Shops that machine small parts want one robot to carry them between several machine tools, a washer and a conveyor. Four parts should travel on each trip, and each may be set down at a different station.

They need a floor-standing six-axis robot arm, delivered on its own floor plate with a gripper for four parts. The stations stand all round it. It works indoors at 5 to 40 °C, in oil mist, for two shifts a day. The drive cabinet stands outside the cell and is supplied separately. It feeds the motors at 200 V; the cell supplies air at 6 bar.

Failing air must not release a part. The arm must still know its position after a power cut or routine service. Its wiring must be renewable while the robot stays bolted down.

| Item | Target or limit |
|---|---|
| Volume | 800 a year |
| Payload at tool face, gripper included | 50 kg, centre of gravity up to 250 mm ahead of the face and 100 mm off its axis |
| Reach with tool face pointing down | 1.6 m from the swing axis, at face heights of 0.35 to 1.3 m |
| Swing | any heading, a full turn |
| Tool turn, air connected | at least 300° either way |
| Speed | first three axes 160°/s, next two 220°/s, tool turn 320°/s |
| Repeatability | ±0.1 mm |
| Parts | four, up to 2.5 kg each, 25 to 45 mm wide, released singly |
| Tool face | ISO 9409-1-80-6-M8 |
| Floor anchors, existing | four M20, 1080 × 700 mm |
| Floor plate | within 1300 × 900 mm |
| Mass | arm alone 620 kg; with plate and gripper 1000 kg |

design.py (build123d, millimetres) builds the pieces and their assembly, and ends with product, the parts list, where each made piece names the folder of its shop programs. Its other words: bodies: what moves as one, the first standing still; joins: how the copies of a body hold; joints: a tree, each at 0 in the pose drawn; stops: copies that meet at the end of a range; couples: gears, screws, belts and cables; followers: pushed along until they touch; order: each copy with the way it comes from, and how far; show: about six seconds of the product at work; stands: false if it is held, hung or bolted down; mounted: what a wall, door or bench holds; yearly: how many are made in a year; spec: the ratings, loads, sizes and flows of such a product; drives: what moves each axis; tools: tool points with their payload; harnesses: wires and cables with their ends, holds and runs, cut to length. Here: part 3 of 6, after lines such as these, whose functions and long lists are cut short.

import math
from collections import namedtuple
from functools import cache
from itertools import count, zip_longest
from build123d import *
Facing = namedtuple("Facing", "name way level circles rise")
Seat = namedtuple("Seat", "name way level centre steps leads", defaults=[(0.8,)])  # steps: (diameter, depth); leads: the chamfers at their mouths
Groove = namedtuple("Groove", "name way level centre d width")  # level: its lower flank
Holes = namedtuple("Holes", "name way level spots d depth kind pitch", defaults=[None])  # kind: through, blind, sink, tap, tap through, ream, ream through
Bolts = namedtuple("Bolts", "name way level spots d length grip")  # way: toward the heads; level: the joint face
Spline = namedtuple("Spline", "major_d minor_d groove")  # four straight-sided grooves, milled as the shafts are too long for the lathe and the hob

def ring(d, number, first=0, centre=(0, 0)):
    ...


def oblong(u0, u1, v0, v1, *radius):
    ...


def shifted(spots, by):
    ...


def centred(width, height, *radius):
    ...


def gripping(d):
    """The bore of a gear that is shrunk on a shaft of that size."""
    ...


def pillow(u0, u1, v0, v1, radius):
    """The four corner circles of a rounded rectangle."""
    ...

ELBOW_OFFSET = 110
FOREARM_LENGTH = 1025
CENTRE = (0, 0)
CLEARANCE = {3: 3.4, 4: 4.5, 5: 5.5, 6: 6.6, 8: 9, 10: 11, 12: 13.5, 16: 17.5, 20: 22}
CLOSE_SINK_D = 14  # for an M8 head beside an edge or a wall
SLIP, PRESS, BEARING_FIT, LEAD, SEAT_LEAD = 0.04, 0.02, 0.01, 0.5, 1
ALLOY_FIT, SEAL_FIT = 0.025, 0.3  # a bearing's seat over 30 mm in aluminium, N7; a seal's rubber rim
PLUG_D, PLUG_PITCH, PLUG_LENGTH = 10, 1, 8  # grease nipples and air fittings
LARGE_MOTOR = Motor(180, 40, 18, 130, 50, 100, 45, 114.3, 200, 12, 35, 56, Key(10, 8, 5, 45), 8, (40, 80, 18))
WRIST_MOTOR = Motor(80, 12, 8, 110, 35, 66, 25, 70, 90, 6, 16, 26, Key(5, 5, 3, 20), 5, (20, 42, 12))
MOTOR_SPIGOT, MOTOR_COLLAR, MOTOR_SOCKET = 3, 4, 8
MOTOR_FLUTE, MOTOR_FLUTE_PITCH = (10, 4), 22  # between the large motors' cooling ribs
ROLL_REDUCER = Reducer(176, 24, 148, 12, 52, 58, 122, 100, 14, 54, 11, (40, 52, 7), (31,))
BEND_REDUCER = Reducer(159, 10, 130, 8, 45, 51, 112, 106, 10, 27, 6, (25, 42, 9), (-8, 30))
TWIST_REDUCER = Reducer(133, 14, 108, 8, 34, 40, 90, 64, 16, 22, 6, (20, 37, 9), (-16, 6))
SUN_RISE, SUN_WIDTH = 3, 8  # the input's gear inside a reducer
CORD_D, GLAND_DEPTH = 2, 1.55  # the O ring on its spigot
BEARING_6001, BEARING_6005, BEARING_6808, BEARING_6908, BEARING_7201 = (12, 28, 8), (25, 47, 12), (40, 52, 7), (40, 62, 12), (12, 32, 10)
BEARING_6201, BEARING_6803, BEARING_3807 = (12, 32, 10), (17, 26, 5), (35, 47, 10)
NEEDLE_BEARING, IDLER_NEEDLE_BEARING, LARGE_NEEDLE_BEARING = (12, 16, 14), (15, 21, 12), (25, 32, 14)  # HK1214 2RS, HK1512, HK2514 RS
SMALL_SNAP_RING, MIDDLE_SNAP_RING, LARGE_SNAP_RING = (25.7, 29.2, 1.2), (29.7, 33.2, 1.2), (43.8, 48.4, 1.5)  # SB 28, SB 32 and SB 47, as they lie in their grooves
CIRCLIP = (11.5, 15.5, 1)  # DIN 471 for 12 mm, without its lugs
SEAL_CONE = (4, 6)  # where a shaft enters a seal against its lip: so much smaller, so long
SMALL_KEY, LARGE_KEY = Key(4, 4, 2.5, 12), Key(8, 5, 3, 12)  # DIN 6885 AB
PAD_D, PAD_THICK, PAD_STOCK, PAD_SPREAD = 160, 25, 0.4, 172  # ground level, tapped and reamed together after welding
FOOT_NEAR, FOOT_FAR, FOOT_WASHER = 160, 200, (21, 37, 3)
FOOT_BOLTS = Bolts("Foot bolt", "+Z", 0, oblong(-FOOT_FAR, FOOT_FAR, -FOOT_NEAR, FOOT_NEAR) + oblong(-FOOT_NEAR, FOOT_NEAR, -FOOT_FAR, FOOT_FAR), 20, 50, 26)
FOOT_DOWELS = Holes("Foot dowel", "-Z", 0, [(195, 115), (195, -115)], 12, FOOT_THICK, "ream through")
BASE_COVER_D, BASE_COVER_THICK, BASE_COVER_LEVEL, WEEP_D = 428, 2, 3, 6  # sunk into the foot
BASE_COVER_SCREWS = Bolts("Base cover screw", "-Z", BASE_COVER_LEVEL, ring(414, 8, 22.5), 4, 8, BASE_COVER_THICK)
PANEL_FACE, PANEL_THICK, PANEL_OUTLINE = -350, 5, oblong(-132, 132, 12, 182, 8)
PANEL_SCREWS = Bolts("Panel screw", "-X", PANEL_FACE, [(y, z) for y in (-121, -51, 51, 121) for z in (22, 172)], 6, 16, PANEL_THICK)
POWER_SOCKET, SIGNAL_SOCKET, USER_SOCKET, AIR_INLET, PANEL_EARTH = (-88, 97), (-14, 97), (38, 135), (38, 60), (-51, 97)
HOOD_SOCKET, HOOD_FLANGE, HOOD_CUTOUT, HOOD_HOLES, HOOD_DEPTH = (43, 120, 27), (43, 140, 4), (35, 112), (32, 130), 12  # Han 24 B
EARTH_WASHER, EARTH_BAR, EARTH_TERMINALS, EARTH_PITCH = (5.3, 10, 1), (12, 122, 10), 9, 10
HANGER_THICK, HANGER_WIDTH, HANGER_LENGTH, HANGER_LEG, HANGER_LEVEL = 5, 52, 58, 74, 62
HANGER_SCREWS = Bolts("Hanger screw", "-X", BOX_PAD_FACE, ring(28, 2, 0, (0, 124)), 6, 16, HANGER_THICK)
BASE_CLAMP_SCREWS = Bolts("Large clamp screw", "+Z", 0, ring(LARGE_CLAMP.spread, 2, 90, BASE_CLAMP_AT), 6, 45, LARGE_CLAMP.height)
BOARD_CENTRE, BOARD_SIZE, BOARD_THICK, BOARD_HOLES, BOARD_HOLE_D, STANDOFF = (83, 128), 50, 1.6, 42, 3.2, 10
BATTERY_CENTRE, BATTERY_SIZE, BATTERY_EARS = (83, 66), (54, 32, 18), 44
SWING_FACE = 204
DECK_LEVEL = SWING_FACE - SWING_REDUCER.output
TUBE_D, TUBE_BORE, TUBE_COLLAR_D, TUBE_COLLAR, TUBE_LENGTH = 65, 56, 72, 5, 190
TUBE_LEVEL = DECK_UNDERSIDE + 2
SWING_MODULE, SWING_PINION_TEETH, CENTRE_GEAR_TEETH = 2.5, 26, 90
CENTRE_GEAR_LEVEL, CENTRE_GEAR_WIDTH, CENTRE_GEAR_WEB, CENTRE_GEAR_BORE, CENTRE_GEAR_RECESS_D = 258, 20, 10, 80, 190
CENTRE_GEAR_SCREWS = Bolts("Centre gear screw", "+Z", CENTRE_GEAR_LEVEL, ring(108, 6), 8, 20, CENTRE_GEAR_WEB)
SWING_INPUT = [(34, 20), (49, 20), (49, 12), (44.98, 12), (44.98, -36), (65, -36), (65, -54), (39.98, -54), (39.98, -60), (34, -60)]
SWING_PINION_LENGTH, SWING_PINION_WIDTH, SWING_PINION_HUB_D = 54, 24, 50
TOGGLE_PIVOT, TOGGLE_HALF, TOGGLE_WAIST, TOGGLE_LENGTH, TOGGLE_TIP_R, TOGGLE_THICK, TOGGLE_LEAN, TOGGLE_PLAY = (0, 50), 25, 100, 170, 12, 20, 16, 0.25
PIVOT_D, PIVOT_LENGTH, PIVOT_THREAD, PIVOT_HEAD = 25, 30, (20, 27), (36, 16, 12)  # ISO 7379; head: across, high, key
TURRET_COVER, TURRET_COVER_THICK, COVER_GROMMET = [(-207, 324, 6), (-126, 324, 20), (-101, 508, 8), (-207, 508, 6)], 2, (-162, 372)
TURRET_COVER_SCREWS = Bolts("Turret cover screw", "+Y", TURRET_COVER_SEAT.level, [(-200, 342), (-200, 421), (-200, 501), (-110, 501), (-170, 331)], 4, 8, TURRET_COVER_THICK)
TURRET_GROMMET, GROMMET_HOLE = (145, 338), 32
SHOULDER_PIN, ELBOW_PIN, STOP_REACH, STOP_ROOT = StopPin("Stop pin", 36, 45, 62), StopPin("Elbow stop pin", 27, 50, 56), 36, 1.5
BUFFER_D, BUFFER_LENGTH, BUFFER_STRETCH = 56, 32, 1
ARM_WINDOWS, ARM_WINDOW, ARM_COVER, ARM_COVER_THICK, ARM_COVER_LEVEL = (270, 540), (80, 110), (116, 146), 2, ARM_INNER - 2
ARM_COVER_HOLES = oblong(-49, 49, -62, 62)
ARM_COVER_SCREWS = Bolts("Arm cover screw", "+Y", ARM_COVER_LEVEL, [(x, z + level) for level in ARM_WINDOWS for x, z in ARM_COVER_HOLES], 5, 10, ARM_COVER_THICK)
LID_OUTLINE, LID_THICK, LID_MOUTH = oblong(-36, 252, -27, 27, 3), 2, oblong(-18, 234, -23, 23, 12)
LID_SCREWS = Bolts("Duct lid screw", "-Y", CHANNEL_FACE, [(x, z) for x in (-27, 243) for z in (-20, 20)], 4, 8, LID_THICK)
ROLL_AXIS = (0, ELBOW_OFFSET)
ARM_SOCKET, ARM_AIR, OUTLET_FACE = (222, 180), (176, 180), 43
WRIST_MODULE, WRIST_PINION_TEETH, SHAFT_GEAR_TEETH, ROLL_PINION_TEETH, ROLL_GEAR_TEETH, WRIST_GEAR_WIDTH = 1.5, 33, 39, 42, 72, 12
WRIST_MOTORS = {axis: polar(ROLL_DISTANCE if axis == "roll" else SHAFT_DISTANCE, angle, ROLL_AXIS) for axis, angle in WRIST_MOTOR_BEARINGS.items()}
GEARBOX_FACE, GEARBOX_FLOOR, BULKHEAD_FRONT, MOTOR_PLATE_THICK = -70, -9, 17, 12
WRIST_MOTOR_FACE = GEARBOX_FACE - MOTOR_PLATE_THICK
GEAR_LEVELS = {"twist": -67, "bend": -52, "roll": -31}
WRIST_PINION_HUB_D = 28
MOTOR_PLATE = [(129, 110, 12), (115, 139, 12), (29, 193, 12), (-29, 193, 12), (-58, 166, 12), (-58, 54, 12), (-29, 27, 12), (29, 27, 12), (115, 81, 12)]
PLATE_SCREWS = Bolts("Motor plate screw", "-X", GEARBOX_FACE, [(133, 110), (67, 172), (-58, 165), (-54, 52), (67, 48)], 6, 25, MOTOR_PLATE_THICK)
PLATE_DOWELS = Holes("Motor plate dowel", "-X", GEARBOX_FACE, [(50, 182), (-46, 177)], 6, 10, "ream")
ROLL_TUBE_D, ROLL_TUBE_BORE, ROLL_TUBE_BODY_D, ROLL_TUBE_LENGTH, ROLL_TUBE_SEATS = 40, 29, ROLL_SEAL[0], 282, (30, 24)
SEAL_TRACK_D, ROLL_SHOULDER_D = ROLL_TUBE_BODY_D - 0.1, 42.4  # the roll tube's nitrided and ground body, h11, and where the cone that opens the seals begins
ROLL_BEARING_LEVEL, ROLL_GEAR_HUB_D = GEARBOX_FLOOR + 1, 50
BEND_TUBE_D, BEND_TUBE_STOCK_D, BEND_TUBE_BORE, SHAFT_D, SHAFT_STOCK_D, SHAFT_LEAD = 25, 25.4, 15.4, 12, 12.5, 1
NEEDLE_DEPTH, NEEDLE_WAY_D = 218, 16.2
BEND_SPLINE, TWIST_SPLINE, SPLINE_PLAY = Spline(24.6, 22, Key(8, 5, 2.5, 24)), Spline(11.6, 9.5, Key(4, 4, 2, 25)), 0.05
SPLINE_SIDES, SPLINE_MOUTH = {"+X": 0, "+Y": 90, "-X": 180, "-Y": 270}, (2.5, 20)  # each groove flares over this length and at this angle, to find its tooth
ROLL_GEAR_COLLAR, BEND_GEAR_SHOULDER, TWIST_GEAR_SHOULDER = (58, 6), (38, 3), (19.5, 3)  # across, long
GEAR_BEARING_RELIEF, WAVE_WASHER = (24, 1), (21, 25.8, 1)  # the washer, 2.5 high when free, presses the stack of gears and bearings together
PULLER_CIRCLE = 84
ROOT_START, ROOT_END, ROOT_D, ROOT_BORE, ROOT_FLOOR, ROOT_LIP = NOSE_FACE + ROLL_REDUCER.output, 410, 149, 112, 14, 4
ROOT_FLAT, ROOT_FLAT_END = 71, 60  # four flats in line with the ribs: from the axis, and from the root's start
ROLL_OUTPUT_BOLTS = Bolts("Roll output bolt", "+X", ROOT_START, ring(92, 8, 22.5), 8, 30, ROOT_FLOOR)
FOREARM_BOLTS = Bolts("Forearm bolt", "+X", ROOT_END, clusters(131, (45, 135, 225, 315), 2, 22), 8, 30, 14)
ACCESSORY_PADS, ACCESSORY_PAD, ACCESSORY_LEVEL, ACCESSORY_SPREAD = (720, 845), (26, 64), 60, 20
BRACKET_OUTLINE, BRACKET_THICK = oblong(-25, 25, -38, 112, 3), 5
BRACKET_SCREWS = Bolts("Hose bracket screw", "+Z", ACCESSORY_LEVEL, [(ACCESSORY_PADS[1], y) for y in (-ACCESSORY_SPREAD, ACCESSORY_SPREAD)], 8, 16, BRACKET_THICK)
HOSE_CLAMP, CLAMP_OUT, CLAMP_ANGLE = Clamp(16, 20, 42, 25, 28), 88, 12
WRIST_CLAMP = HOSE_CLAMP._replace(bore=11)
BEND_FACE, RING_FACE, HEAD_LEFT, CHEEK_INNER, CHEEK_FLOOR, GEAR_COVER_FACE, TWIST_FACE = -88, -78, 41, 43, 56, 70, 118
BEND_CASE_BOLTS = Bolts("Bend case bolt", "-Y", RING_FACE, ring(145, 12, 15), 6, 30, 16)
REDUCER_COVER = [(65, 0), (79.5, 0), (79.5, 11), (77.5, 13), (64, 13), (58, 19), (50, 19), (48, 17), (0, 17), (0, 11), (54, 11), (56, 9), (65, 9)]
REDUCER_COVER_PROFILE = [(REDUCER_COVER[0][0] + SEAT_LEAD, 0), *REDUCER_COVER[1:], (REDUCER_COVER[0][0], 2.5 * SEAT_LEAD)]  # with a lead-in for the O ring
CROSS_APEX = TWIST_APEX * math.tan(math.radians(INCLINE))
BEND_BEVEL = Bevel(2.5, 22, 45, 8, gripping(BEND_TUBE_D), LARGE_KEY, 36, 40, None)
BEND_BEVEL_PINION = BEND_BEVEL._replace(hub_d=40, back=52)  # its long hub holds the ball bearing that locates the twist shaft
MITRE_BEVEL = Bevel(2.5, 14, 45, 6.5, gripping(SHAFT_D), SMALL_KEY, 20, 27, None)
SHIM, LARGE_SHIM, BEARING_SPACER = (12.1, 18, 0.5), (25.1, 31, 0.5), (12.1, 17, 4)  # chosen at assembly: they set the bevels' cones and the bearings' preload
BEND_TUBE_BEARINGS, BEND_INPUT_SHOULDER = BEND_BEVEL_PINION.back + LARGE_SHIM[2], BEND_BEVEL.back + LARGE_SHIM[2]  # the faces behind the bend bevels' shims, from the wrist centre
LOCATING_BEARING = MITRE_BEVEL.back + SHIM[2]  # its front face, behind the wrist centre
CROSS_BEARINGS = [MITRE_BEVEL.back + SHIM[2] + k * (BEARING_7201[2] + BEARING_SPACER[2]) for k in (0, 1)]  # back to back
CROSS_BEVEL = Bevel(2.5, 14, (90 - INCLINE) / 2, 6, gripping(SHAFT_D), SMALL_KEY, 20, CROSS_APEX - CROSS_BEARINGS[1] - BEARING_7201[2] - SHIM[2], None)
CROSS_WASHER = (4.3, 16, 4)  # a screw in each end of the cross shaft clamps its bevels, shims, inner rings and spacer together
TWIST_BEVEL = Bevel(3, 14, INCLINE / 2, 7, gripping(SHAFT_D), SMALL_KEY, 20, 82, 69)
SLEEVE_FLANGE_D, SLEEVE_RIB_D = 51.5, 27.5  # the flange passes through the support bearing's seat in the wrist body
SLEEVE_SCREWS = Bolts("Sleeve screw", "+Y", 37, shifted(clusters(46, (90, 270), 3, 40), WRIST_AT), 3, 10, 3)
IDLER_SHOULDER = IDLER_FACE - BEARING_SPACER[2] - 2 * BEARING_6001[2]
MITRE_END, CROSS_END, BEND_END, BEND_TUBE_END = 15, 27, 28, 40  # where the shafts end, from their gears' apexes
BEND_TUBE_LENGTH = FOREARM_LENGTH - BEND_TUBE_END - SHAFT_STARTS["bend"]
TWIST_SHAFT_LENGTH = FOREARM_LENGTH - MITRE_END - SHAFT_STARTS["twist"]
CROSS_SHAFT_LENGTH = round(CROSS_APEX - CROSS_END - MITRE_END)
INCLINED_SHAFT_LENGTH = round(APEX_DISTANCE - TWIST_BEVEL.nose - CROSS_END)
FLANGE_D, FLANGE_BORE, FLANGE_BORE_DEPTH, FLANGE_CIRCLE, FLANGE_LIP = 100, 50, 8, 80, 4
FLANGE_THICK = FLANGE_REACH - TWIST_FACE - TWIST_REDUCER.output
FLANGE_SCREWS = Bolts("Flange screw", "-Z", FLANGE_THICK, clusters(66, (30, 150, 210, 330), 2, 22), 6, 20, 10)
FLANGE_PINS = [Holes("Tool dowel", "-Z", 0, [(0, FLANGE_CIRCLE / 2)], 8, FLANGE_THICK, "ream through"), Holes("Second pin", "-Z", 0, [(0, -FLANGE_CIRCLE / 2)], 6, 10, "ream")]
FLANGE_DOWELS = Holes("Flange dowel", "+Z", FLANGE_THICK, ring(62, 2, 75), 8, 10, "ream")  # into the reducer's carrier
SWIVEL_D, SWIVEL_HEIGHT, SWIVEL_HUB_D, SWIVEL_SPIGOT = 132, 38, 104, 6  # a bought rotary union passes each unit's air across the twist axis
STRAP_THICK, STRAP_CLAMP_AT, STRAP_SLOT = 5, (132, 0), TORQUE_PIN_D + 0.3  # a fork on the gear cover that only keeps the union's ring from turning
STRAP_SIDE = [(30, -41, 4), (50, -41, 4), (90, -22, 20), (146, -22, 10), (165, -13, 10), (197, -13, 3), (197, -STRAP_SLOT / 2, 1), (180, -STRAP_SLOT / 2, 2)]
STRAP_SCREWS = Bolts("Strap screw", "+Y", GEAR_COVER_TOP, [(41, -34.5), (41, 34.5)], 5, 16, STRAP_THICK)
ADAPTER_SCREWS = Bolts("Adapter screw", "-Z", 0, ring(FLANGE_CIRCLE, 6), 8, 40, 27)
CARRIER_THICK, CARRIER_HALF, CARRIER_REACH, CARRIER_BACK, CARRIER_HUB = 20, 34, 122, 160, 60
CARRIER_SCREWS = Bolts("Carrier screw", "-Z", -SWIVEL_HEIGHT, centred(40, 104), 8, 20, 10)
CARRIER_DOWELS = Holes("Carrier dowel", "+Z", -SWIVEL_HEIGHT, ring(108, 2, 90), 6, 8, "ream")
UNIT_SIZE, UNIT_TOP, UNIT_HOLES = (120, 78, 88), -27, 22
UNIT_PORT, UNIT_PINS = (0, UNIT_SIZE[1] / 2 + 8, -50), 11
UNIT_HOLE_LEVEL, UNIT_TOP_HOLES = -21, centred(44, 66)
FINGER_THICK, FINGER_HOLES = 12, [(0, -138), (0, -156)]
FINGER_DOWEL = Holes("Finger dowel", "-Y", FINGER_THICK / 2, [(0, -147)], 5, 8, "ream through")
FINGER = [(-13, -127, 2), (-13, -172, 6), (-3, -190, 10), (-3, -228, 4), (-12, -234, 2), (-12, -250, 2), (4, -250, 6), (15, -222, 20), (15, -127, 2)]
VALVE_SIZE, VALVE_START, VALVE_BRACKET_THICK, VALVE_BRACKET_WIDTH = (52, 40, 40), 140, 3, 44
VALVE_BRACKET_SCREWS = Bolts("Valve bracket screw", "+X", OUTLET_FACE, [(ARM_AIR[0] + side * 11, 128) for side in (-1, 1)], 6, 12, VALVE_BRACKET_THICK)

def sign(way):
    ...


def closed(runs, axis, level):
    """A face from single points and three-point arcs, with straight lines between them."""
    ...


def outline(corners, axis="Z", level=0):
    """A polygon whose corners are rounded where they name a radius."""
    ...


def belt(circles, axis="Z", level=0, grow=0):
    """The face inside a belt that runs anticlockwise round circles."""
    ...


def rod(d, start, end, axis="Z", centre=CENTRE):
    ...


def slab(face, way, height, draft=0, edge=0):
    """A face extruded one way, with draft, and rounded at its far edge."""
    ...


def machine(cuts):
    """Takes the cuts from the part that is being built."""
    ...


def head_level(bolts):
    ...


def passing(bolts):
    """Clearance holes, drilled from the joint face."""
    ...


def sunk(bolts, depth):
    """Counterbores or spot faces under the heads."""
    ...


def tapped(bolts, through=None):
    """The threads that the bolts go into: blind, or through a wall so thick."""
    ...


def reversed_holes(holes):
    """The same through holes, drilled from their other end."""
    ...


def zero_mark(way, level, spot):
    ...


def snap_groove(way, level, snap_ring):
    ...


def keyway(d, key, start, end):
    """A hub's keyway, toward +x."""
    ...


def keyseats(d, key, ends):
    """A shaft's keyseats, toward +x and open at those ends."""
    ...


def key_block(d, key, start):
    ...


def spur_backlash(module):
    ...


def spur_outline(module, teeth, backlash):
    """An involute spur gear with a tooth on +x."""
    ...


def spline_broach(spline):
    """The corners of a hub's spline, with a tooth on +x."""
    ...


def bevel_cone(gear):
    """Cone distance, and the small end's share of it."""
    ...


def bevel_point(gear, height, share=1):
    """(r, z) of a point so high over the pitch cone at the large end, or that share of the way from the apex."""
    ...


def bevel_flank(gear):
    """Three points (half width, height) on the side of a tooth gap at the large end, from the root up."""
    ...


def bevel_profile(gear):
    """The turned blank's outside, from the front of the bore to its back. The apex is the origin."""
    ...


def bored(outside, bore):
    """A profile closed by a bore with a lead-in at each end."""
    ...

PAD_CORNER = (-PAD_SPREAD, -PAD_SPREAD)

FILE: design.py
PAD_CUTS = [
    Facing("Top", "+Z", PAD_THICK, [(0, 0, PAD_D / 2 + 5)], PAD_STOCK + 1),
    Holes("Foot bolt", "+Z", PAD_THICK, shifted([(FOOT_FAR, FOOT_NEAR), (FOOT_NEAR, FOOT_FAR)], PAD_CORNER), FOOT_BOLTS.d, PAD_THICK, "tap through"),
    Holes("Foot dowel", "+Z", PAD_THICK, shifted([FOOT_DOWELS.spots[0], FOOT_DOWELS.spots[0][::-1]], PAD_CORNER), FOOT_DOWELS.d, PAD_THICK, "ream through"),
]
PAD_PROFILE = [(0, 0), (PAD_D / 2 - 1, 0), (PAD_D / 2, 1), (PAD_D / 2, PAD_THICK - 1), (PAD_D / 2 - 1 - PAD_STOCK, PAD_THICK + PAD_STOCK), (0, PAD_THICK + PAD_STOCK)]


def make_floor_pad():
    with BuildPart() as pad:
        revolve(outline(PAD_PROFILE, "Y"), Axis.Z)
        machine(PAD_CUTS)
    return pad.part


SOCKET_SCREWS = Bolts("Socket screw", "-X", PANEL_FACE - PANEL_THICK, [spot for centre in (POWER_SOCKET, SIGNAL_SOCKET) for spot in shifted(centred(*HOOD_HOLES), centre)], 4, 8, HOOD_FLANGE[2])
BOARD_SCREWS = Bolts("Board screw", "+X", PANEL_FACE + STANDOFF, shifted(centred(BOARD_HOLES, BOARD_HOLES), BOARD_CENTRE), 3, 6, BOARD_THICK)
BATTERY_SCREWS = Bolts("Battery screw", "+X", PANEL_FACE, ring(BATTERY_EARS, 2, 90, BATTERY_CENTRE), 4, 6, 2)
EARTH_SCREW = Bolts("Panel earth screw", "+X", PANEL_FACE, ring(EARTH_BAR[1] - 12, 2, 90, PANEL_EARTH), 5, 16, EARTH_BAR[2] + EARTH_WASHER[2])
PANEL_HOLES = [(PANEL_SCREWS.spots, CLEARANCE[PANEL_SCREWS.d]), ([USER_SOCKET], 20.5), ([AIR_INLET], 16.5)]
PANEL_WINDOWS = [shifted(centred(*HOOD_CUTOUT, 2), centre) for centre in (POWER_SOCKET, SIGNAL_SOCKET)]
PANEL_CUTS = [tapped(screws._replace(way="+Z", level=PANEL_THICK), PANEL_THICK) for screws in (SOCKET_SCREWS, BOARD_SCREWS, BATTERY_SCREWS, EARTH_SCREW)]


def pierced(shape, holes, windows=()):
    """A flat blank, from corners or a face, with round holes, listed as (spots, diameter), and windows."""
    with BuildSketch() as blank:
        add(shape if isinstance(shape, Face) else outline(shape))
        for spots, d in holes:
            with Locations(spots):
                Circle(d / 2, mode=Mode.SUBTRACT)
        for window in windows:
            add(outline(window), mode=Mode.SUBTRACT)
    return blank.sketch


def make_connector_panel():
    with BuildPart() as panel:
        extrude(pierced(PANEL_OUTLINE, PANEL_HOLES, PANEL_WINDOWS), PANEL_THICK)
        machine(PANEL_CUTS)
    return panel.part


def make_battery_board():
    with BuildPart() as board:
        extrude(pierced(centred(BOARD_SIZE, BOARD_SIZE), [(centred(BOARD_HOLES, BOARD_HOLES), BOARD_HOLE_D)]), BOARD_THICK)
    return board.part


def make_arm_cover():
    with BuildPart() as cover:
        extrude(pierced(centred(*ARM_COVER, 11), [(ARM_COVER_HOLES, CLEARANCE[ARM_COVER_SCREWS.d])]), ARM_COVER_THICK)
    return cover.part


def make_duct_lid():
    with BuildPart() as lid:
        extrude(pierced(LID_OUTLINE, [(LID_SCREWS.spots, CLEARANCE[LID_SCREWS.d])]), LID_THICK)
    return lid.part


BASE_COVER_HOLES = [(BASE_COVER_SCREWS.spots, CLEARANCE[BASE_COVER_SCREWS.d]), ([CENTRE], WEEP_D)]
TURRET_COVER_HOLES = [(TURRET_COVER_SCREWS.spots, CLEARANCE[TURRET_COVER_SCREWS.d]), ([COVER_GROMMET], GROMMET_HOLE)]
TOGGLE = [(0, 0, TOGGLE_HALF), (0, TOGGLE_WAIST, TOGGLE_HALF), (0, TOGGLE_LENGTH, TOGGLE_TIP_R), (0, TOGGLE_WAIST, TOGGLE_HALF)]


def base_cover_blank():
    return pierced(belt([(0, 0, BASE_COVER_D / 2)]), BASE_COVER_HOLES)


def make_base_cover():
    with BuildPart() as cover:
        extrude(base_cover_blank(), BASE_COVER_THICK)
    return cover.part


def make_turret_cover():
    with BuildPart() as cover:
        extrude(pierced(TURRET_COVER, TURRET_COVER_HOLES), TURRET_COVER_THICK)
    return cover.part


TOGGLE_BORE = Holes("Pivot", "+Z", TOGGLE_THICK, [CENTRE], PIVOT_D + TOGGLE_PLAY, TOGGLE_THICK, "through")


def make_stop_toggle():
    with BuildPart() as toggle:
        extrude(belt(TOGGLE), TOGGLE_THICK)
        machine([TOGGLE_BORE])
    return toggle.part


STRAP_OUTLINE = STRAP_SIDE + [(u, -v, radius) for u, v, radius in STRAP_SIDE[::-1]]
STRAP_HOLES = [(STRAP_SCREWS.spots, CLEARANCE[STRAP_SCREWS.d])]
STRAP_CLAMP_SCREWS = Bolts("Wrist clamp screw", "+Z", STRAP_THICK, ring(WRIST_CLAMP.spread, 2, 90, STRAP_CLAMP_AT), 5, 30, WRIST_CLAMP.height)
STRAP_CUTS = [tapped(STRAP_CLAMP_SCREWS, STRAP_THICK)]


def make_torque_strap():
    with BuildPart() as strap:
        extrude(pierced(STRAP_OUTLINE, STRAP_HOLES), STRAP_THICK)
        machine(STRAP_CUTS)
    return strap.part


CLAMP_SCREWS = Bolts("Forearm clamp screw", "-Z", 0, ring(HOSE_CLAMP.spread, 2, 90 + CLAMP_ANGLE, (0, CLAMP_OUT)), 5, 30, HOSE_CLAMP.height)
BRACKET_HOLES = [(ring(2 * ACCESSORY_SPREAD, 2, 90), CLEARANCE[BRACKET_SCREWS.d])]
HOSE_BRACKET_CUTS = [tapped(CLAMP_SCREWS, BRACKET_THICK)]


def make_hose_bracket():
    with BuildPart() as bracket:
        extrude(pierced(BRACKET_OUTLINE, BRACKET_HOLES), BRACKET_THICK)
        machine(HOSE_BRACKET_CUTS)
    return bracket.part


# The valve bracket's shelf has its top on z = 0, and its leg lies against x = 0.
VALVE_LEVEL = ARM_AIR[1] - VALVE_SIZE[2] / 2
SHELF_LENGTH, SHELF_LEG = VALVE_START - OUTLET_FACE + 28, VALVE_LEVEL - VALVE_BRACKET_SCREWS.spots[0][1] + 12
VALVE_SCREWS = Bolts("Valve screw", "-Z", 0, ring(22, 2, 90, (VALVE_START - OUTLET_FACE + 16, 0)), 5, 10, VALVE_BRACKET_THICK)
SHELF_LEG_HOLES = shifted(VALVE_BRACKET_SCREWS.spots, (-ARM_AIR[0], -VALVE_LEVEL))


def angle_bracket(t, width, length, leg, cuts):
    section = [(0, 0, 2 * t), (0, -leg), (t, -leg), (t, -t, t), (length, -t), (length, 0)]
    with BuildPart() as bracket:
        extrude(outline(section, "Y"), width / 2, both=True)
        machine(cuts)
    return bracket.part


def make_valve_bracket():
    return angle_bracket(VALVE_BRACKET_THICK, VALVE_BRACKET_WIDTH, SHELF_LENGTH, SHELF_LEG, [passing(VALVE_SCREWS), passing(VALVE_BRACKET_SCREWS._replace(level=0, spots=SHELF_LEG_HOLES))])


# The harness hanger is drawn likewise, and hangs upside down.
HANGER_HOLES = passing(HANGER_SCREWS._replace(way="+X", level=0, spots=[(y, HANGER_LEVEL - z) for y, z in HANGER_SCREWS.spots]))
HANGER_THREADS = tapped(BASE_CLAMP_SCREWS, HANGER_THICK)


def make_harness_hanger():
    return angle_bracket(HANGER_THICK, HANGER_WIDTH, HANGER_LENGTH, HANGER_LEG, [HANGER_HOLES, HANGER_THREADS])


FINGER_CUTS = [Holes("Finger screw", "+Z", FINGER_THICK, FINGER_HOLES, CLEARANCE[6], FINGER_THICK, "through"), FINGER_DOWEL._replace(way="+Z", level=FINGER_THICK, depth=FINGER_THICK)]


def make_finger():
    with BuildPart() as finger:
        extrude(outline(FINGER), FINGER_THICK, dir=(0, 0, 1))
        machine(FINGER_CUTS)
    return finger.part


WRIST_MOTOR_BOLTS = Bolts("Wrist motor bolt", "-X", WRIST_MOTOR_FACE, [spot for centre in WRIST_MOTORS.values() for spot in ring(WRIST_MOTOR.circle, 4, 45, centre)], WRIST_MOTOR.bolt, 18, WRIST_MOTOR.flange)
GEARBOX_PLUGS = Holes("Grease plug", "-X", WRIST_MOTOR_FACE, ring(28, 2, 90, (-52, ELBOW_OFFSET)), PLUG_D, MOTOR_PLATE_THICK, "tap through", PLUG_PITCH)
PLATE_POCKET = BEARING_6803[2] + WAVE_WASHER[2]
MOTOR_PLATE_CUTS = [
    Seat("Twist gear bearing seat", "+X", GEARBOX_FACE, ROLL_AXIS, [(BEARING_6803[1], PLATE_POCKET)], (LEAD,)),
    *[Seat("Motor seat", "-X", WRIST_MOTOR_FACE, centre, [(WRIST_MOTOR.spigot_d, MOTOR_PLATE_THICK + 0.5)], (LEAD,)) for centre in WRIST_MOTORS.values()],
    tapped(WRIST_MOTOR_BOLTS, MOTOR_PLATE_THICK),
    reversed_holes(passing(PLATE_SCREWS)),
    PLATE_DOWELS._replace(level=WRIST_MOTOR_FACE, depth=MOTOR_PLATE_THICK, kind="ream through"),
    GEARBOX_PLUGS,
]


def make_motor_plate():
    with BuildPart() as plate:
        extrude(belt(MOTOR_PLATE, "X", WRIST_MOTOR_FACE), MOTOR_PLATE_THICK, dir=(1, 0, 0))
        machine(MOTOR_PLATE_CUTS)
    return plate.part


CARRIER_TOP, CARRIER_BOTTOM = -SWIVEL_HEIGHT, -SWIVEL_HEIGHT - CARRIER_THICK
CARRIER_SIDE = [(CARRIER_HALF, -CARRIER_HUB, 12), (CARRIER_HUB, -CARRIER_HALF, 12), (CARRIER_REACH, -CARRIER_HALF), (CARRIER_REACH, CARRIER_HALF), (CARRIER_HUB, CARRIER_HALF, 12), (CARRIER_HALF, CARRIER_HUB, 12), (CARRIER_HALF, CARRIER_BACK)]
CARRIER_OUTLINE = CARRIER_SIDE + [(-u, *rest) for u, *rest in CARRIER_SIDE[::-1]]
UNIT_SCREWS = [
    *[Bolts("End unit screw", way, sign(way) * CARRIER_REACH, ring(2 * UNIT_HOLES, 2, 0, (0, UNIT_TOP + UNIT_HOLE_LEVEL)), 6, 140, UNIT_SIZE[0]) for way in ("+X", "-X")],
    Bolts("Side unit screw", "+Y", CARRIER_BACK, ring(2 * UNIT_HOLES, 2, 0, (0, UNIT_TOP + UNIT_HOLE_LEVEL)), 6, 90, UNIT_SIZE[1]),
]
MIDDLE_UNIT_SCREWS = Bolts("Middle unit screw", "-Z", CARRIER_BOTTOM, UNIT_TOP_HOLES, 5, 100, UNIT_SIZE[2])
UNIT_DOWELS = [CARRIER_DOWELS._replace(way=screws.way, level=screws.level, spots=ring(2 * UNIT_PINS, 2, 0, (0, UNIT_TOP + UNIT_HOLE_LEVEL))) for screws in UNIT_SCREWS]
MIDDLE_UNIT_DOWELS = CARRIER_DOWELS._replace(way="-Z", level=CARRIER_BOTTOM, spots=ring(80, 2))
CARRIER_CUTS = [
    CARRIER_DOWELS,
    sunk(CARRIER_SCREWS, CARRIER_THICK - CARRIER_SCREWS.grip)._replace(d=CLOSE_SINK_D),
    reversed_holes(passing(CARRIER_SCREWS)),
    tapped(MIDDLE_UNIT_SCREWS),
    MIDDLE_UNIT_DOWELS,
    *[tapped(screws) for screws in UNIT_SCREWS],
    *UNIT_DOWELS,
]


def make_gripper_carrier():
    with BuildPart() as carrier:
        extrude(outline(CARRIER_OUTLINE, "Z", CARRIER_BOTTOM), CARRIER_THICK, dir=(0, 0, 1))
        machine(CARRIER_CUTS)
    return carrier.part


# ======== Turned pieces: each profile runs from the bore out along one end, over the outside, and back along the other

def stepped(*steps):
    """The outside of a turned piece from (diameter, from, to), with a chamfer at both ends."""
    corners = [(d / 2, z) for d, start, end in steps for z in (start, end)]
    (r0, z0), (r1, z1) = corners[0], corners[-1]
    return [(r0 - LEAD, z0), (r0, z0 + LEAD), *corners[1:-1], (r1, z1 - LEAD), (r1 - LEAD, z1)]


def recessed(*steps):
    """The inside of a turned piece from (diameter, from, to), running back, with a chamfer at both mouths."""
    corners = [(d / 2, z) for d, start, end in steps for z in (start, end)]
    (r0, z0), (r1, z1) = corners[0], corners[-1]
    return [(r0 + LEAD, z0), (r0, z0 + LEAD), *corners[1:-1], (r1, z1 - LEAD), (r1 + LEAD, z1)][::-1]


def lathe_part(profile, cuts=()):
    with BuildPart() as part:
        with BuildSketch(Plane.XZ):
            add(outline(profile))
        revolve(axis=Axis.Z)
        machine(cuts)
    return part.part


def along_z(holes, origin=0):
    """Holes along a link's x, for a piece that is drawn along z from that origin."""
    return holes._replace(way=holes.way[0] + "Z", level=holes.level - origin)


CABLE_TUBE_OUTSIDE = stepped((TUBE_COLLAR_D, -TUBE_COLLAR, 0), (TUBE_D + 4 * PRESS, 0, DECK_LEVEL - TUBE_LEVEL), (TUBE_D - 0.1, DECK_LEVEL - TUBE_LEVEL + 1, TUBE_LENGTH))[:-2]
CABLE_TUBE_PROFILE = bored(CABLE_TUBE_OUTSIDE + [(CABLE_TUBE_OUTSIDE[-1][0], TUBE_LENGTH - SEAL_CONE[1]), ((TUBE_D - SEAL_CONE[0]) / 2, TUBE_LENGTH)], TUBE_BORE)


def make_cable_tube():
    return lathe_part(CABLE_TUBE_PROFILE)


def stop_pin_profile(pin):
    outside = stepped((pin.shank_d + 2 * PRESS, 0, pin.seat), (pin.d, pin.seat + STOP_ROOT, pin.seat + STOP_REACH))
    return [(0, 0), *outside[:3], (pin.d / 2 + STOP_ROOT, pin.seat), *outside[3:], (0, pin.seat + STOP_REACH)]


def make_stop_pin():
    return lathe_part(stop_pin_profile(SHOULDER_PIN))


def make_elbow_stop_pin():
    return lathe_part(stop_pin_profile(ELBOW_PIN))


def stop_buffer(pin):
    return pin.d - BUFFER_STRETCH, BUFFER_D, BUFFER_LENGTH


ROOT_LENGTH = ROOT_END - ROOT_START
ROOT_PROFILE = stepped((ROOT_D - 3, -ROOT_LIP, 12), (ROOT_D, 16, ROOT_LENGTH)) + recessed((ROLL_REDUCER.carrier_d, -ROOT_LIP, 0), (LARGE_NEEDLE_BEARING[1] - ALLOY_FIT, 0, ROOT_FLOOR), (ROOT_BORE, ROOT_FLOOR, ROOT_LENGTH))
ROOT_FLATS = [Facing("Flat", way, sign(way) * ROOT_FLAT, pillow(-40, 40, -20, ROOT_FLAT_END, 5), 6) for way in ("+X", "+Y", "-X", "-Y")]
ROOT_CUTS = [along_z(tapped(FOREARM_BOLTS), ROOT_START), along_z(passing(ROLL_OUTPUT_BOLTS), ROOT_START), *ROOT_FLATS, zero_mark("+X", ROOT_FLAT, (0, 6))]


def make_forearm_root():
    return lathe_part(ROOT_PROFILE, ROOT_CUTS)


REDUCER_COVER_PLUG = Holes("Grease plug", "+Z", REDUCER_COVER[8][1], [(10, 26)], PLUG_D, REDUCER_COVER[8][1] - REDUCER_COVER[9][1], "tap through", PLUG_PITCH)
REDUCER_COVER_BOLTS = BEND_CASE_BOLTS._replace(way="+Z", level=0, grip=BEND_CASE_BOLTS.grip - BEND_REDUCER.flange)
REDUCER_COVER_CUTS = [sunk(REDUCER_COVER_BOLTS, REDUCER_COVER[3][1] - REDUCER_COVER_BOLTS.grip), reversed_holes(passing(REDUCER_COVER_BOLTS)), REDUCER_COVER_PLUG]


def make_reducer_cover():
    return lathe_part(REDUCER_COVER_PROFILE, REDUCER_COVER_CUTS)


SUPPORT_LEVEL, SLEEVE_RIB = CHEEK_FLOOR - BEARING_6808[2], (CROSS_BEARINGS[0] + BEARING_7201[2], CROSS_BEARINGS[1])
SLEEVE_FLANGE = (SLEEVE_SCREWS.level, head_level(SLEEVE_SCREWS))
SLEEVE_PROFILE = stepped((BEARING_6808[0] + 2 * PRESS, MITRE_BEVEL.back, SLEEVE_FLANGE[0]), (SLEEVE_FLANGE_D, *SLEEVE_FLANGE), (BEARING_6808[0] + BEARING_FIT, SLEEVE_FLANGE[1], CHEEK_FLOOR))
SLEEVE_PROFILE += recessed((BEARING_7201[1] - BEARING_FIT, MITRE_BEVEL.back, SLEEVE_RIB[0]), (SLEEVE_RIB_D, *SLEEVE_RIB), (BEARING_7201[1] - BEARING_FIT, SLEEVE_RIB[1], CHEEK_FLOOR))
SLEEVE_CUTS = [passing(SLEEVE_SCREWS._replace(way="+Z", spots=shifted(SLEEVE_SCREWS.spots, (-FOREARM_LENGTH, 0))))]


def make_bearing_sleeve():
    return lathe_part(SLEEVE_PROFILE, SLEEVE_CUTS)


FLANGE_PROFILE = [
    (0, FLANGE_BORE_DEPTH), (FLANGE_BORE / 2, FLANGE_BORE_DEPTH), (FLANGE_BORE / 2, LEAD), (FLANGE_BORE / 2 + LEAD, 0),
    *stepped((FLANGE_D, 0, FLANGE_THICK + FLANGE_LIP)),
    *recessed((TWIST_REDUCER.carrier_d, 0, FLANGE_THICK + FLANGE_LIP))[:2], (TWIST_REDUCER.carrier_d / 2, FLANGE_THICK), (0, FLANGE_THICK),
]
FLANGE_CUTS = [sunk(FLANGE_SCREWS, FLANGE_THICK - FLANGE_SCREWS.grip), reversed_holes(passing(FLANGE_SCREWS)), tapped(ADAPTER_SCREWS, FLANGE_THICK), *FLANGE_PINS, FLANGE_DOWELS, zero_mark("+X", FLANGE_D / 2, (0, 18))]


def make_tool_flange():
    return lathe_part(FLANGE_PROFILE, FLANGE_CUTS)


# ======== Shafts and gears

def shaft_profile(d, length, bore=0):
    r = (d + BEARING_FIT) / 2
    return [(bore / 2, 0), (r - SHAFT_LEAD / 4, 0), (r, SHAFT_LEAD), (r, length - SHAFT_LEAD), (r - SHAFT_LEAD / 4, length), (bore / 2, length)]


def splined_profile(spline, d, length, bore=0):
    """The spline is a little smaller than the shaft, so that it passes the needles; a cone behind it opens their seals."""
    plain, r, end = shaft_profile(d, length, bore), spline.major_d / 2, spline.groove.length
    return [plain[0], (r, 0), (r, end), (plain[3][0], end + 2 * SHAFT_LEAD), *plain[3:]]


def spline_mouth(d, groove):
    (length, angle), half = SPLINE_MOUTH, (groove.width - PRESS) / 2
    wide = half + (length + 1) * math.tan(math.radians(angle))
    return slab(outline([(-wide, -1), (wide, -1), (half, length), (-half, length)], "X", d / 2 - groove.sunk), "+X", groove.height)

def keyed_shaft(profile, d, key, length, cuts=(), spline=None):
    """A shaft with a keyseat at each end, or with a spline at its first."""
    with BuildPart() as shaft:
        revolve(outline(profile, "Y"), Axis.Z)
        if spline:
            for cutter in (*keyseats(d, spline.groove, [0]), spline_mouth(d, spline.groove)):
                add([cutter.rotate(Axis.Z, side) for side in SPLINE_SIDES.values()], mode=Mode.SUBTRACT)
        add(keyseats(d, key, [length] if spline else [0, length]), mode=Mode.SUBTRACT)
        machine(cuts)
    return shaft.part


ROLL_NEEDLE_SEAT = (ROLL_TUBE_SEATS[0], ROLL_TUBE_SEATS[0] + LARGE_NEEDLE_BEARING[2])
ROLL_CONE_END = ROLL_TUBE_SEATS[0] + 3


def roll_tube_profile(stock=0):
    """The roll tube as ground, or with stock as turned."""
    seat, rear, front = ROLL_TUBE_D + BEARING_FIT + 2 * stock, ROLL_TUBE_SEATS[0], ROLL_TUBE_LENGTH - ROLL_TUBE_SEATS[1]
    outside = stepped((seat, 0, rear), (ROLL_TUBE_BODY_D if stock else SEAL_TRACK_D, ROLL_CONE_END, front), (seat, front, ROLL_TUBE_LENGTH))
    bore = [(LARGE_NEEDLE_BEARING[1] + 0.2, 0, rear - 1), (LARGE_NEEDLE_BEARING[1] - PRESS - 2 * stock, *ROLL_NEEDLE_SEAT), (ROLL_TUBE_BORE, ROLL_NEEDLE_SEAT[1], ROLL_TUBE_LENGTH)]
    return outside[:3] + [(ROLL_SHOULDER_D / 2, rear)] + outside[3:] + recessed(*bore)


NEEDLE_SEATS = [Holes("Needle bearing seat", way, level, [CENTRE], NEEDLE_BEARING[1], NEEDLE_DEPTH, "ream") for way, level in (("-Z", 0), ("+Z", BEND_TUBE_LENGTH))]
BEND_TUBE_CUTS = [seat._replace(name="Needle bearing way", d=NEEDLE_WAY_D, depth=NEEDLE_DEPTH - NEEDLE_BEARING[2] - 2, kind="blind") for seat in NEEDLE_SEATS] + NEEDLE_SEATS
CIRCLIP_FACE = TWIST_SHAFT_LENGTH + MITRE_END - LOCATING_BEARING - BEARING_6201[2]
CIRCLIP_GROOVE = (CIRCLIP_FACE - CIRCLIP[2] - 0.1, CIRCLIP_FACE)


def make_roll_tube():
    return keyed_shaft(roll_tube_profile(), ROLL_TUBE_D, LARGE_KEY, ROLL_TUBE_LENGTH)


def make_bend_tube():
    return keyed_shaft(splined_profile(BEND_SPLINE, BEND_TUBE_D, BEND_TUBE_LENGTH, BEND_TUBE_BORE), BEND_TUBE_D, LARGE_KEY, BEND_TUBE_LENGTH, BEND_TUBE_CUTS, BEND_SPLINE)


def make_twist_shaft():
    profile, (start, end) = splined_profile(TWIST_SPLINE, SHAFT_D, TWIST_SHAFT_LENGTH), CIRCLIP_GROOVE
    groove = [(profile[-3][0], start), (CIRCLIP[0] / 2, start), (CIRCLIP[0] / 2, end), (profile[-3][0], end)]
    return keyed_shaft(profile[:-3] + groove + profile[-3:], SHAFT_D, SMALL_KEY, TWIST_SHAFT_LENGTH, spline=TWIST_SPLINE)


CROSS_FRONTS = {"-Y": -bevel_profile(MITRE_BEVEL)[0][1], "+Y": CROSS_APEX + bevel_profile(CROSS_BEVEL)[0][1]}  # the bevels stand a little proud of the shaft's ends
CROSS_SCREWS = [Bolts("Cross shaft screw", way, level, [CENTRE], 4, 12, CROSS_WASHER[2]) for way, level in CROSS_FRONTS.items()]
CROSS_SHAFT_CUTS = [tapped(screw._replace(way=screw.way[0] + "Z", level=end)) for screw, end in zip(CROSS_SCREWS, (0, CROSS_SHAFT_LENGTH))]


def make_cross_shaft():
    return keyed_shaft(shaft_profile(SHAFT_D, CROSS_SHAFT_LENGTH), SHAFT_D, SMALL_KEY, CROSS_SHAFT_LENGTH, CROSS_SHAFT_CUTS)


INCLINED_SHOULDERS = (CROSS_BEVEL.back + SHIM[2] - CROSS_END, IDLER_SHOULDER - CROSS_END)
INCLINED_STEPS = [(SHAFT_D + BEARING_FIT, 0, INCLINED_SHOULDERS[0]), (IDLER_NEEDLE_BEARING[0], *INCLINED_SHOULDERS), (SHAFT_D + BEARING_FIT, INCLINED_SHOULDERS[1], INCLINED_SHAFT_LENGTH)]


def inclined_shaft_profile(stock=0):
    """The inclined shaft as ground, or with stock as turned."""
    return [(0, 0), *stepped(*[(d + 2 * stock, start, end) for d, start, end in INCLINED_STEPS]), (0, INCLINED_SHAFT_LENGTH)]


def make_inclined_shaft():
    return keyed_shaft(inclined_shaft_profile(), SHAFT_D, SMALL_KEY, INCLINED_SHAFT_LENGTH)


Spur = namedtuple("Spur", "module teeth start width bore key hub_d")  # the hub runs from z = 0 to start; key: a key or a spline
SWING_PINION = Spur(SWING_MODULE, SWING_PINION_TEETH, SWING_PINION_LENGTH - SWING_PINION_WIDTH, SWING_PINION_WIDTH, LARGE_MOTOR.shaft_d, LARGE_MOTOR.key, SWING_PINION_HUB_D)
CENTRE_GEAR = Spur(SWING_MODULE, CENTRE_GEAR_TEETH, 0, CENTRE_GEAR_WIDTH, CENTRE_GEAR_BORE, None, None)
WRIST_PINIONS = {axis: Spur(WRIST_MODULE, ROLL_PINION_TEETH if axis == "roll" else WRIST_PINION_TEETH, level - 1 - WRIST_MOTOR_FACE - MOTOR_COLLAR, WRIST_GEAR_WIDTH + 1, WRIST_MOTOR.shaft_d, WRIST_MOTOR.key, WRIST_PINION_HUB_D) for axis, level in GEAR_LEVELS.items()}
ROLL_GEAR = Spur(WRIST_MODULE, ROLL_GEAR_TEETH, ROLL_BEARING_LEVEL - GEAR_LEVELS["roll"] - WRIST_GEAR_WIDTH, WRIST_GEAR_WIDTH, gripping(ROLL_TUBE_D), LARGE_KEY, ROLL_GEAR_HUB_D)
BEND_GEAR = Spur(WRIST_MODULE, SHAFT_GEAR_TEETH, BEARING_3807[2] + BEND_GEAR_SHOULDER[1], WRIST_GEAR_WIDTH, BEND_SPLINE.minor_d, BEND_SPLINE, BEARING_3807[0] + BEARING_FIT)
TWIST_GEAR = Spur(WRIST_MODULE, SHAFT_GEAR_TEETH, BEARING_6803[2] + TWIST_GEAR_SHOULDER[1], WRIST_GEAR_WIDTH, TWIST_SPLINE.minor_d, TWIST_SPLINE, BEARING_6803[0] + BEARING_FIT)


def rim(gear):
    return gear.module * (gear.teeth + 2), gear.start, gear.start + gear.width


def spur_profile(gear):
    hub = [(gear.hub_d, 0, gear.start)] if gear.start else []
    return bored(stepped(*hub, rim(gear)), gear.bore)


def spur_gear(gear, profile=None, cuts=()):
    profile = profile or spur_profile(gear)
    beyond = max(z for _, z in profile) + 1
    with BuildPart() as wheel:
        revolve(outline(profile, "Y"), Axis.Z)
        extrude(spur_outline(gear.module, gear.teeth, spur_backlash(gear.module)), beyond, both=True, mode=Mode.INTERSECT)
        if isinstance(gear.key, Spline):
            extrude(outline(spline_broach(gear.key)), beyond, both=True, mode=Mode.SUBTRACT)
        elif gear.key:
            add(keyway(gear.bore, gear.key, -1, beyond), mode=Mode.SUBTRACT)
        machine(cuts)
    return wheel.part


CENTRE_GEAR_PROFILE = spur_profile(CENTRE_GEAR)[:4] + recessed((CENTRE_GEAR_BORE, 0, CENTRE_GEAR_WEB), (CENTRE_GEAR_RECESS_D, CENTRE_GEAR_WEB, CENTRE_GEAR_WIDTH))
CENTRE_GEAR_CUTS = [passing(CENTRE_GEAR_SCREWS._replace(level=0))]

# The three gears on the roll axis nest in each other. Their ground journals and seats are (diameter, from, to).
ROLL_GEAR_END, BEND_GEAR_END, TWIST_GEAR_END = rim(ROLL_GEAR)[2] + ROLL_GEAR_COLLAR[1], rim(BEND_GEAR)[2], rim(TWIST_GEAR)[2] + TWIST_GEAR.start
ROLL_GEAR_FLOOR, BEND_GEAR_FLOOR = ROLL_GEAR_END - BEARING_3807[2], BEND_GEAR_END - BEARING_6803[2]
ROLL_GEAR_SEATS = [(ROLL_GEAR.bore, 0, ROLL_GEAR_FLOOR), (BEARING_3807[1] - BEARING_FIT, ROLL_GEAR_FLOOR, ROLL_GEAR_END)]
ROLL_GEAR_PROFILE = stepped((ROLL_GEAR.hub_d, 0, ROLL_GEAR.start), rim(ROLL_GEAR), (ROLL_GEAR_COLLAR[0], rim(ROLL_GEAR)[2], ROLL_GEAR_END)) + recessed(*ROLL_GEAR_SEATS)
ROLL_GEAR_CUTS = [Holes("Puller thread", "+Z", rim(ROLL_GEAR)[2], ring(PULLER_CIRCLE, 2, 90), 8, ROLL_GEAR.width, "tap through")]
BEND_GEAR_JOURNAL, BEND_GEAR_SEAT = (BEND_GEAR.hub_d, 0, BEARING_3807[2]), (BEARING_6803[1], BEND_GEAR_FLOOR, BEND_GEAR_END)
BEND_SPLINE_END = BEND_GEAR_FLOOR - GEAR_BEARING_RELIEF[1]
BEND_GEAR_PROFILE = stepped(BEND_GEAR_JOURNAL, (BEND_GEAR_SHOULDER[0], BEARING_3807[2], BEND_GEAR.start), rim(BEND_GEAR))
BEND_GEAR_PROFILE += recessed((BEND_GEAR.bore, 0, BEND_SPLINE_END), (GEAR_BEARING_RELIEF[0], BEND_SPLINE_END, BEND_GEAR_FLOOR), BEND_GEAR_SEAT)
TWIST_GEAR_JOURNALS = [(TWIST_GEAR.hub_d, start, start + BEARING_6803[2]) for start in (0, TWIST_GEAR_END - BEARING_6803[2])]
TWIST_GEAR_PROFILE = bored(stepped(
    TWIST_GEAR_JOURNALS[0], (TWIST_GEAR_SHOULDER[0], BEARING_6803[2], TWIST_GEAR.start), rim(TWIST_GEAR),
    (TWIST_GEAR_SHOULDER[0], rim(TWIST_GEAR)[2], TWIST_GEAR_JOURNALS[1][1]), TWIST_GEAR_JOURNALS[1],
), TWIST_GEAR.bore)


def make_swing_pinion():
    return spur_gear(SWING_PINION)


def make_centre_gear():
    return spur_gear(CENTRE_GEAR, CENTRE_GEAR_PROFILE, CENTRE_GEAR_CUTS)


def make_roll_pinion():
    return spur_gear(WRIST_PINIONS["roll"])


def make_bend_pinion():
    return spur_gear(WRIST_PINIONS["bend"])


def make_twist_pinion():
    return spur_gear(WRIST_PINIONS["twist"])


def make_roll_gear():
    return spur_gear(ROLL_GEAR, ROLL_GEAR_PROFILE, ROLL_GEAR_CUTS)


def make_bend_gear():
    return spur_gear(BEND_GEAR, BEND_GEAR_PROFILE)


def make_twist_gear():
    return spur_gear(TWIST_GEAR, TWIST_GEAR_PROFILE)


BEVEL_PINION_FLOOR = -LOCATING_BEARING - BEARING_6201[2]
BEVEL_PINION_SEATS = [(BEND_BEVEL_PINION.bore, -BEND_BEVEL_PINION.back, BEVEL_PINION_FLOOR), (BEARING_6201[1] - BEARING_FIT, BEVEL_PINION_FLOOR, bevel_profile(BEND_BEVEL_PINION)[0][1])]
BEVEL_PINION_PROFILE = bevel_profile(BEND_BEVEL_PINION) + recessed(*BEVEL_PINION_SEATS)[::-1]
BEVEL_PINION_CUTS = [snap_groove("+Z", -LOCATING_BEARING, MIDDLE_SNAP_RING)]


def bevel_gear(gear, profile=None, cuts=()):
    """A straight bevel gear with a tooth and the keyway on +x."""
    def gap(share):
        r, z = bevel_point(gear, 0, share)
        flank = [(share * half, share * height) for half, height in bevel_flank(gear)]
        return Plane((r, 0, z), x_dir=(0, 1, 0), z_dir=(r, 0, z)) * closed([flank, [(-half, height) for half, height in flank[::-1]]], "Z", 0)

    with BuildPart() as cutter:
        loft([gap(bevel_cone(gear)[1] - 0.03), gap(1.015)], ruled=True)
    with BuildPart() as wheel:
        revolve(outline(profile or bored(bevel_profile(gear), gear.bore), "Y"), Axis.Z)
        with PolarLocations(0, gear.teeth, 180 / gear.teeth):
            add(cutter.part, mode=Mode.SUBTRACT)
        add(keyway(gear.bore, gear.key, -gear.back - 1, 0), mode=Mode.SUBTRACT)
        machine(cuts)
    return wheel.part


def make_bend_bevel_gear():
    return bevel_gear(BEND_BEVEL)


def make_bend_bevel_pinion():
    return bevel_gear(BEND_BEVEL_PINION, BEVEL_PINION_PROFILE, BEVEL_PINION_CUTS)


def make_mitre_gear():
    return bevel_gear(MITRE_BEVEL)


def make_cross_bevel_gear():
    return bevel_gear(CROSS_BEVEL)


def make_twist_bevel_gear():
    return bevel_gear(TWIST_BEVEL)


# ======== Bought servomotors: the flange's face is z = 0 and the shaft points to +z

def octagon(across, start, length):
    return slab(outline([(*spot, across / 20) for spot in ring(across / math.cos(math.pi / 8), 8, 22.5)], "Z", start), "-Z", length, edge=across / 80)


def motor_inside(motor):
    """Levels of the two bearings' inner faces, and the stator's outside and bore."""
    width = motor.bearing[2]
    return -2 - width, width - motor.frame, motor.square * 0.9, motor.square * 0.5


def make_motor_frame(motor):
    front, back, stator_d, _ = motor_inside(motor)
    with BuildPart() as frame:
        extrude(pierced(centred(motor.square, motor.square, motor.corner), [(ring(motor.circle, 4, 45), CLEARANCE[motor.bolt])]), -motor.flange)
        add([octagon(motor.square - 2, 0, motor.frame), rod(motor.spigot_d - SLIP, 0, MOTOR_SPIGOT)])
        add([rod(motor.bearing[0] + 1, -2, MOTOR_SPIGOT), rod(motor.bearing[1], -motor.frame, -2), rod(stator_d, back, front)], mode=Mode.SUBTRACT)
        if motor is LARGE_MOTOR:
            with BuildSketch(Plane.XY.offset(-motor.flange - 10)):
                with PolarLocations(motor.square / 2 - 1, 8), GridLocations(0, MOTOR_FLUTE_PITCH, 1, 3):
                    Rectangle(2 * MOTOR_FLUTE[1], MOTOR_FLUTE[0])
            extrude(amount=motor.flange + 20 - motor.frame, mode=Mode.SUBTRACT)
    return frame.part


def make_motor_stator(motor):
    front, back, outside, bore = motor_inside(motor)
    r0, r1, turn = bore / 2, outside / 2, motor.square / 12
    return lathe_part([(r0, back + turn), (r0 + 2, back + turn), (r0 + 2, back + 2, 3), (r1 - 4, back + 2, 3), (r1 - 4, back + turn), (r1, back + turn),
                       (r1, front - turn), (r1 - 4, front - turn), (r1 - 4, front - 2, 3), (r0 + 2, front - 2, 3), (r0 + 2, front - turn), (r0, front - turn)])


def end_thread(motor):
    return Holes("End screw", "+Z", motor.shaft, [CENTRE], motor.end_screw, 3 * motor.end_screw, "sink")


def make_motor_rotor(motor):
    front, back, _, bore = motor_inside(motor)
    disc = -motor.frame - motor.brake / 2
    with BuildPart() as rotor:
        add(rod(motor.bearing[0] - SLIP, disc, MOTOR_COLLAR))
        add([rod(motor.shaft_d - SLIP / 2, 0, motor.shaft), rod(motor.bearing[0] + 6, back + 0.1, front - 0.1), rod(bore - 1.5, back + 10, front - 10)])
        add([rod(0.7 * motor.square, disc - 4, disc), rod(8, -motor.frame - motor.brake - motor.encoder / 2, disc)])
        add(key_block(motor.shaft_d, motor.key, MOTOR_COLLAR + 1))
        machine([end_thread(motor)])
    return rotor.part


def make_motor_bearing(motor):
    bore, outside, width = motor.bearing
    return lathe_part(oblong(bore / 2, outside / 2, 0, width, 0.6))


def power_socket(motor):
    return motor.square / 2 + MOTOR_SOCKET, 0, -motor.frame - motor.brake / 2


def signal_socket(motor):
    return motor.encoder_d / 2 + MOTOR_SOCKET, 0, -motor.frame - motor.brake - motor.encoder / 2


def make_motor_brake(motor):
    x, _, disc = power_socket(motor)
    with BuildPart() as brake:
        add([octagon(motor.square - 2, -motor.frame, motor.brake), rod(round(motor.square / 4.5), 0, x, "X", (0, disc))])
        add([rod(motor.bearing[0] + 4, -motor.frame - motor.brake, -motor.frame), rod(0.7 * motor.square + 2, disc - 4.3, disc + 0.3)], mode=Mode.SUBTRACT)
    return brake.part


def make_motor_encoder(motor):
    x, _, middle = signal_socket(motor)
    start = -motor.frame - motor.brake
    with BuildPart() as encoder:
        add(slab(belt([(0, 0, motor.encoder_d / 2)], "Z", start), "-Z", motor.encoder, edge=5))
        add(rod(15, 0, x, "X", (0, middle)))
        add(rod(8.2, middle - 1, start), mode=Mode.SUBTRACT)
    return encoder.part


# ======== Bought cycloidal reducers: the case's mounting face is z = 0 and the output looks to +z
# Planets, cranks, discs and pins, and the grease ways along the cranks, are drawn as solid carrier

def reducer_inside(unit):
    """Radii of the main bearings' bore and outside, and the levels at which the rear one and the front one begin."""
    outside = unit.carrier_d / 2 + unit.race / 2
    return outside - unit.race, outside, 3 - unit.spigot, unit.front - 2 * unit.race


def make_reducer_case(unit, bolts, centre=CENTRE):
    bore, outside, rear, front = reducer_inside(unit)
    r, groove, flange = (unit.body_d - SLIP) / 2, unit.body_d / 2 - GLAND_DEPTH, unit.flange_d / 2
    profile = [(outside, -unit.spigot), (r - LEAD, -unit.spigot), (r, LEAD - unit.spigot), (r, -5.8), (groove, -5.8), (groove, -3.2), (r, -3.2), (r, 0), (flange, 0, 1), (flange, unit.flange, 0.5),
               (r, unit.flange), (r, unit.front, 1), (outside, unit.front), (outside, front), (bore + 2, front), (bore + 2, rear + unit.race), (outside, rear + unit.race)]
    return lathe_part(profile, [Holes("Bolt", "+Z", unit.flange, shifted(bolts.spots, (-centre[0], -centre[1])), CLEARANCE[bolts.d], unit.flange, "sink")])


def carrier_holes(unit, bolts, centre=CENTRE):
    """The carrier's threads, or its clearance holes where the bolts pass through it."""
    spots = shifted(bolts.spots, (-centre[0], -centre[1]))
    if bolts.grip >= unit.output:
        through = bolts._replace(way="-Z", level=unit.output, spots=spots)
        return [sunk(through, unit.hub), passing(through)]
    return [Holes("Bolt", "+Z", unit.output, spots, bolts.d, bolts.length - bolts.grip + 4, "sink")]


def make_reducer_carrier(unit, holes, mouth_d=0, mouth_level=None):
    bore, _, rear, front = reducer_inside(unit)
    r, spool, shoulder, floor = (unit.carrier_d - SLIP) / 2, bore - SLIP, front + unit.race + 0.1, mouth_level or unit.front - 10
    hub, sun = [(unit.hub_d / 2, -unit.hub), (unit.hub_d / 2, -unit.spigot)], unit.bore / 2 + SUN_RISE + 0.1
    profile = [(unit.bore / 2, -unit.hub), *hub, (bore + 2, -unit.spigot), (bore + 2, rear - 0.1), (spool, rear - 0.1), (spool, shoulder), (r, shoulder),
               (r, unit.output - LEAD), (r - LEAD, unit.output), (mouth_d / 2, unit.output), (mouth_d / 2, floor), (sun, floor), (sun, floor - SUN_WIDTH - 0.2), (unit.bore / 2, floor - SUN_WIDTH - 0.2)]
    return lathe_part(profile, [*holes, *[Groove("Input bearing", "+Z", level, CENTRE, *unit.input_bearing[1:]) for level in unit.input_levels]])


def make_reducer_bearing(unit):
    bore, outside, _, _ = reducer_inside(unit)
    return lathe_part(oblong(bore, outside, 0, unit.race))


def make_reducer_seal(unit):
    return make_lip_seal((unit.carrier_d, 2 * reducer_inside(unit)[1], unit.race - 1), 0)


def make_o_ring(d):
    with BuildPart() as o_ring:
        Torus(d / 2, CORD_D / 2)
    return o_ring.part


def make_reducer_o_ring(unit):
    return make_o_ring(unit.body_d - GLAND_DEPTH)


CENTRE_GEAR_THREADS = Holes("Screw", "-Z", SWING_FACE - CENTRE_GEAR_LEVEL, CENTRE_GEAR_SCREWS.spots, CENTRE_GEAR_SCREWS.d, 14, "sink")


def make_swing_reducer_input():
    return lathe_part(SWING_INPUT, [CENTRE_GEAR_THREADS])


def make_keyed_input(profile, d, key, start, end):
    with BuildPart() as gear:
        revolve(outline(profile, "Y"), Axis.Z)
        add(keyway(d, key, start, end), mode=Mode.SUBTRACT)
    return gear.part


def make_input_shaft(unit, gear, inside, shoulder, end):
    sun = max(inside, shoulder - 0.3)
    with BuildPart() as shaft:
        add([rod(unit.input_bearing[0] - SLIP, inside, shoulder), rod(unit.bore + 2 * SUN_RISE, sun - SUN_WIDTH, sun), rod(round(gear.bore) + BEARING_FIT, shoulder, end)])
    return shaft.part


def make_bend_reducer_input():
    shoulder, end = -BEND_FACE - BEND_INPUT_SHOULDER, -BEND_FACE - BEND_END
    with BuildPart() as shaft:
        add(make_input_shaft(BEND_REDUCER, BEND_BEVEL, 2 - BEND_REDUCER.hub, shoulder, end))
        add(keyseats(BEND_TUBE_D, BEND_BEVEL.key, [end]), mode=Mode.SUBTRACT)
    return shaft.part
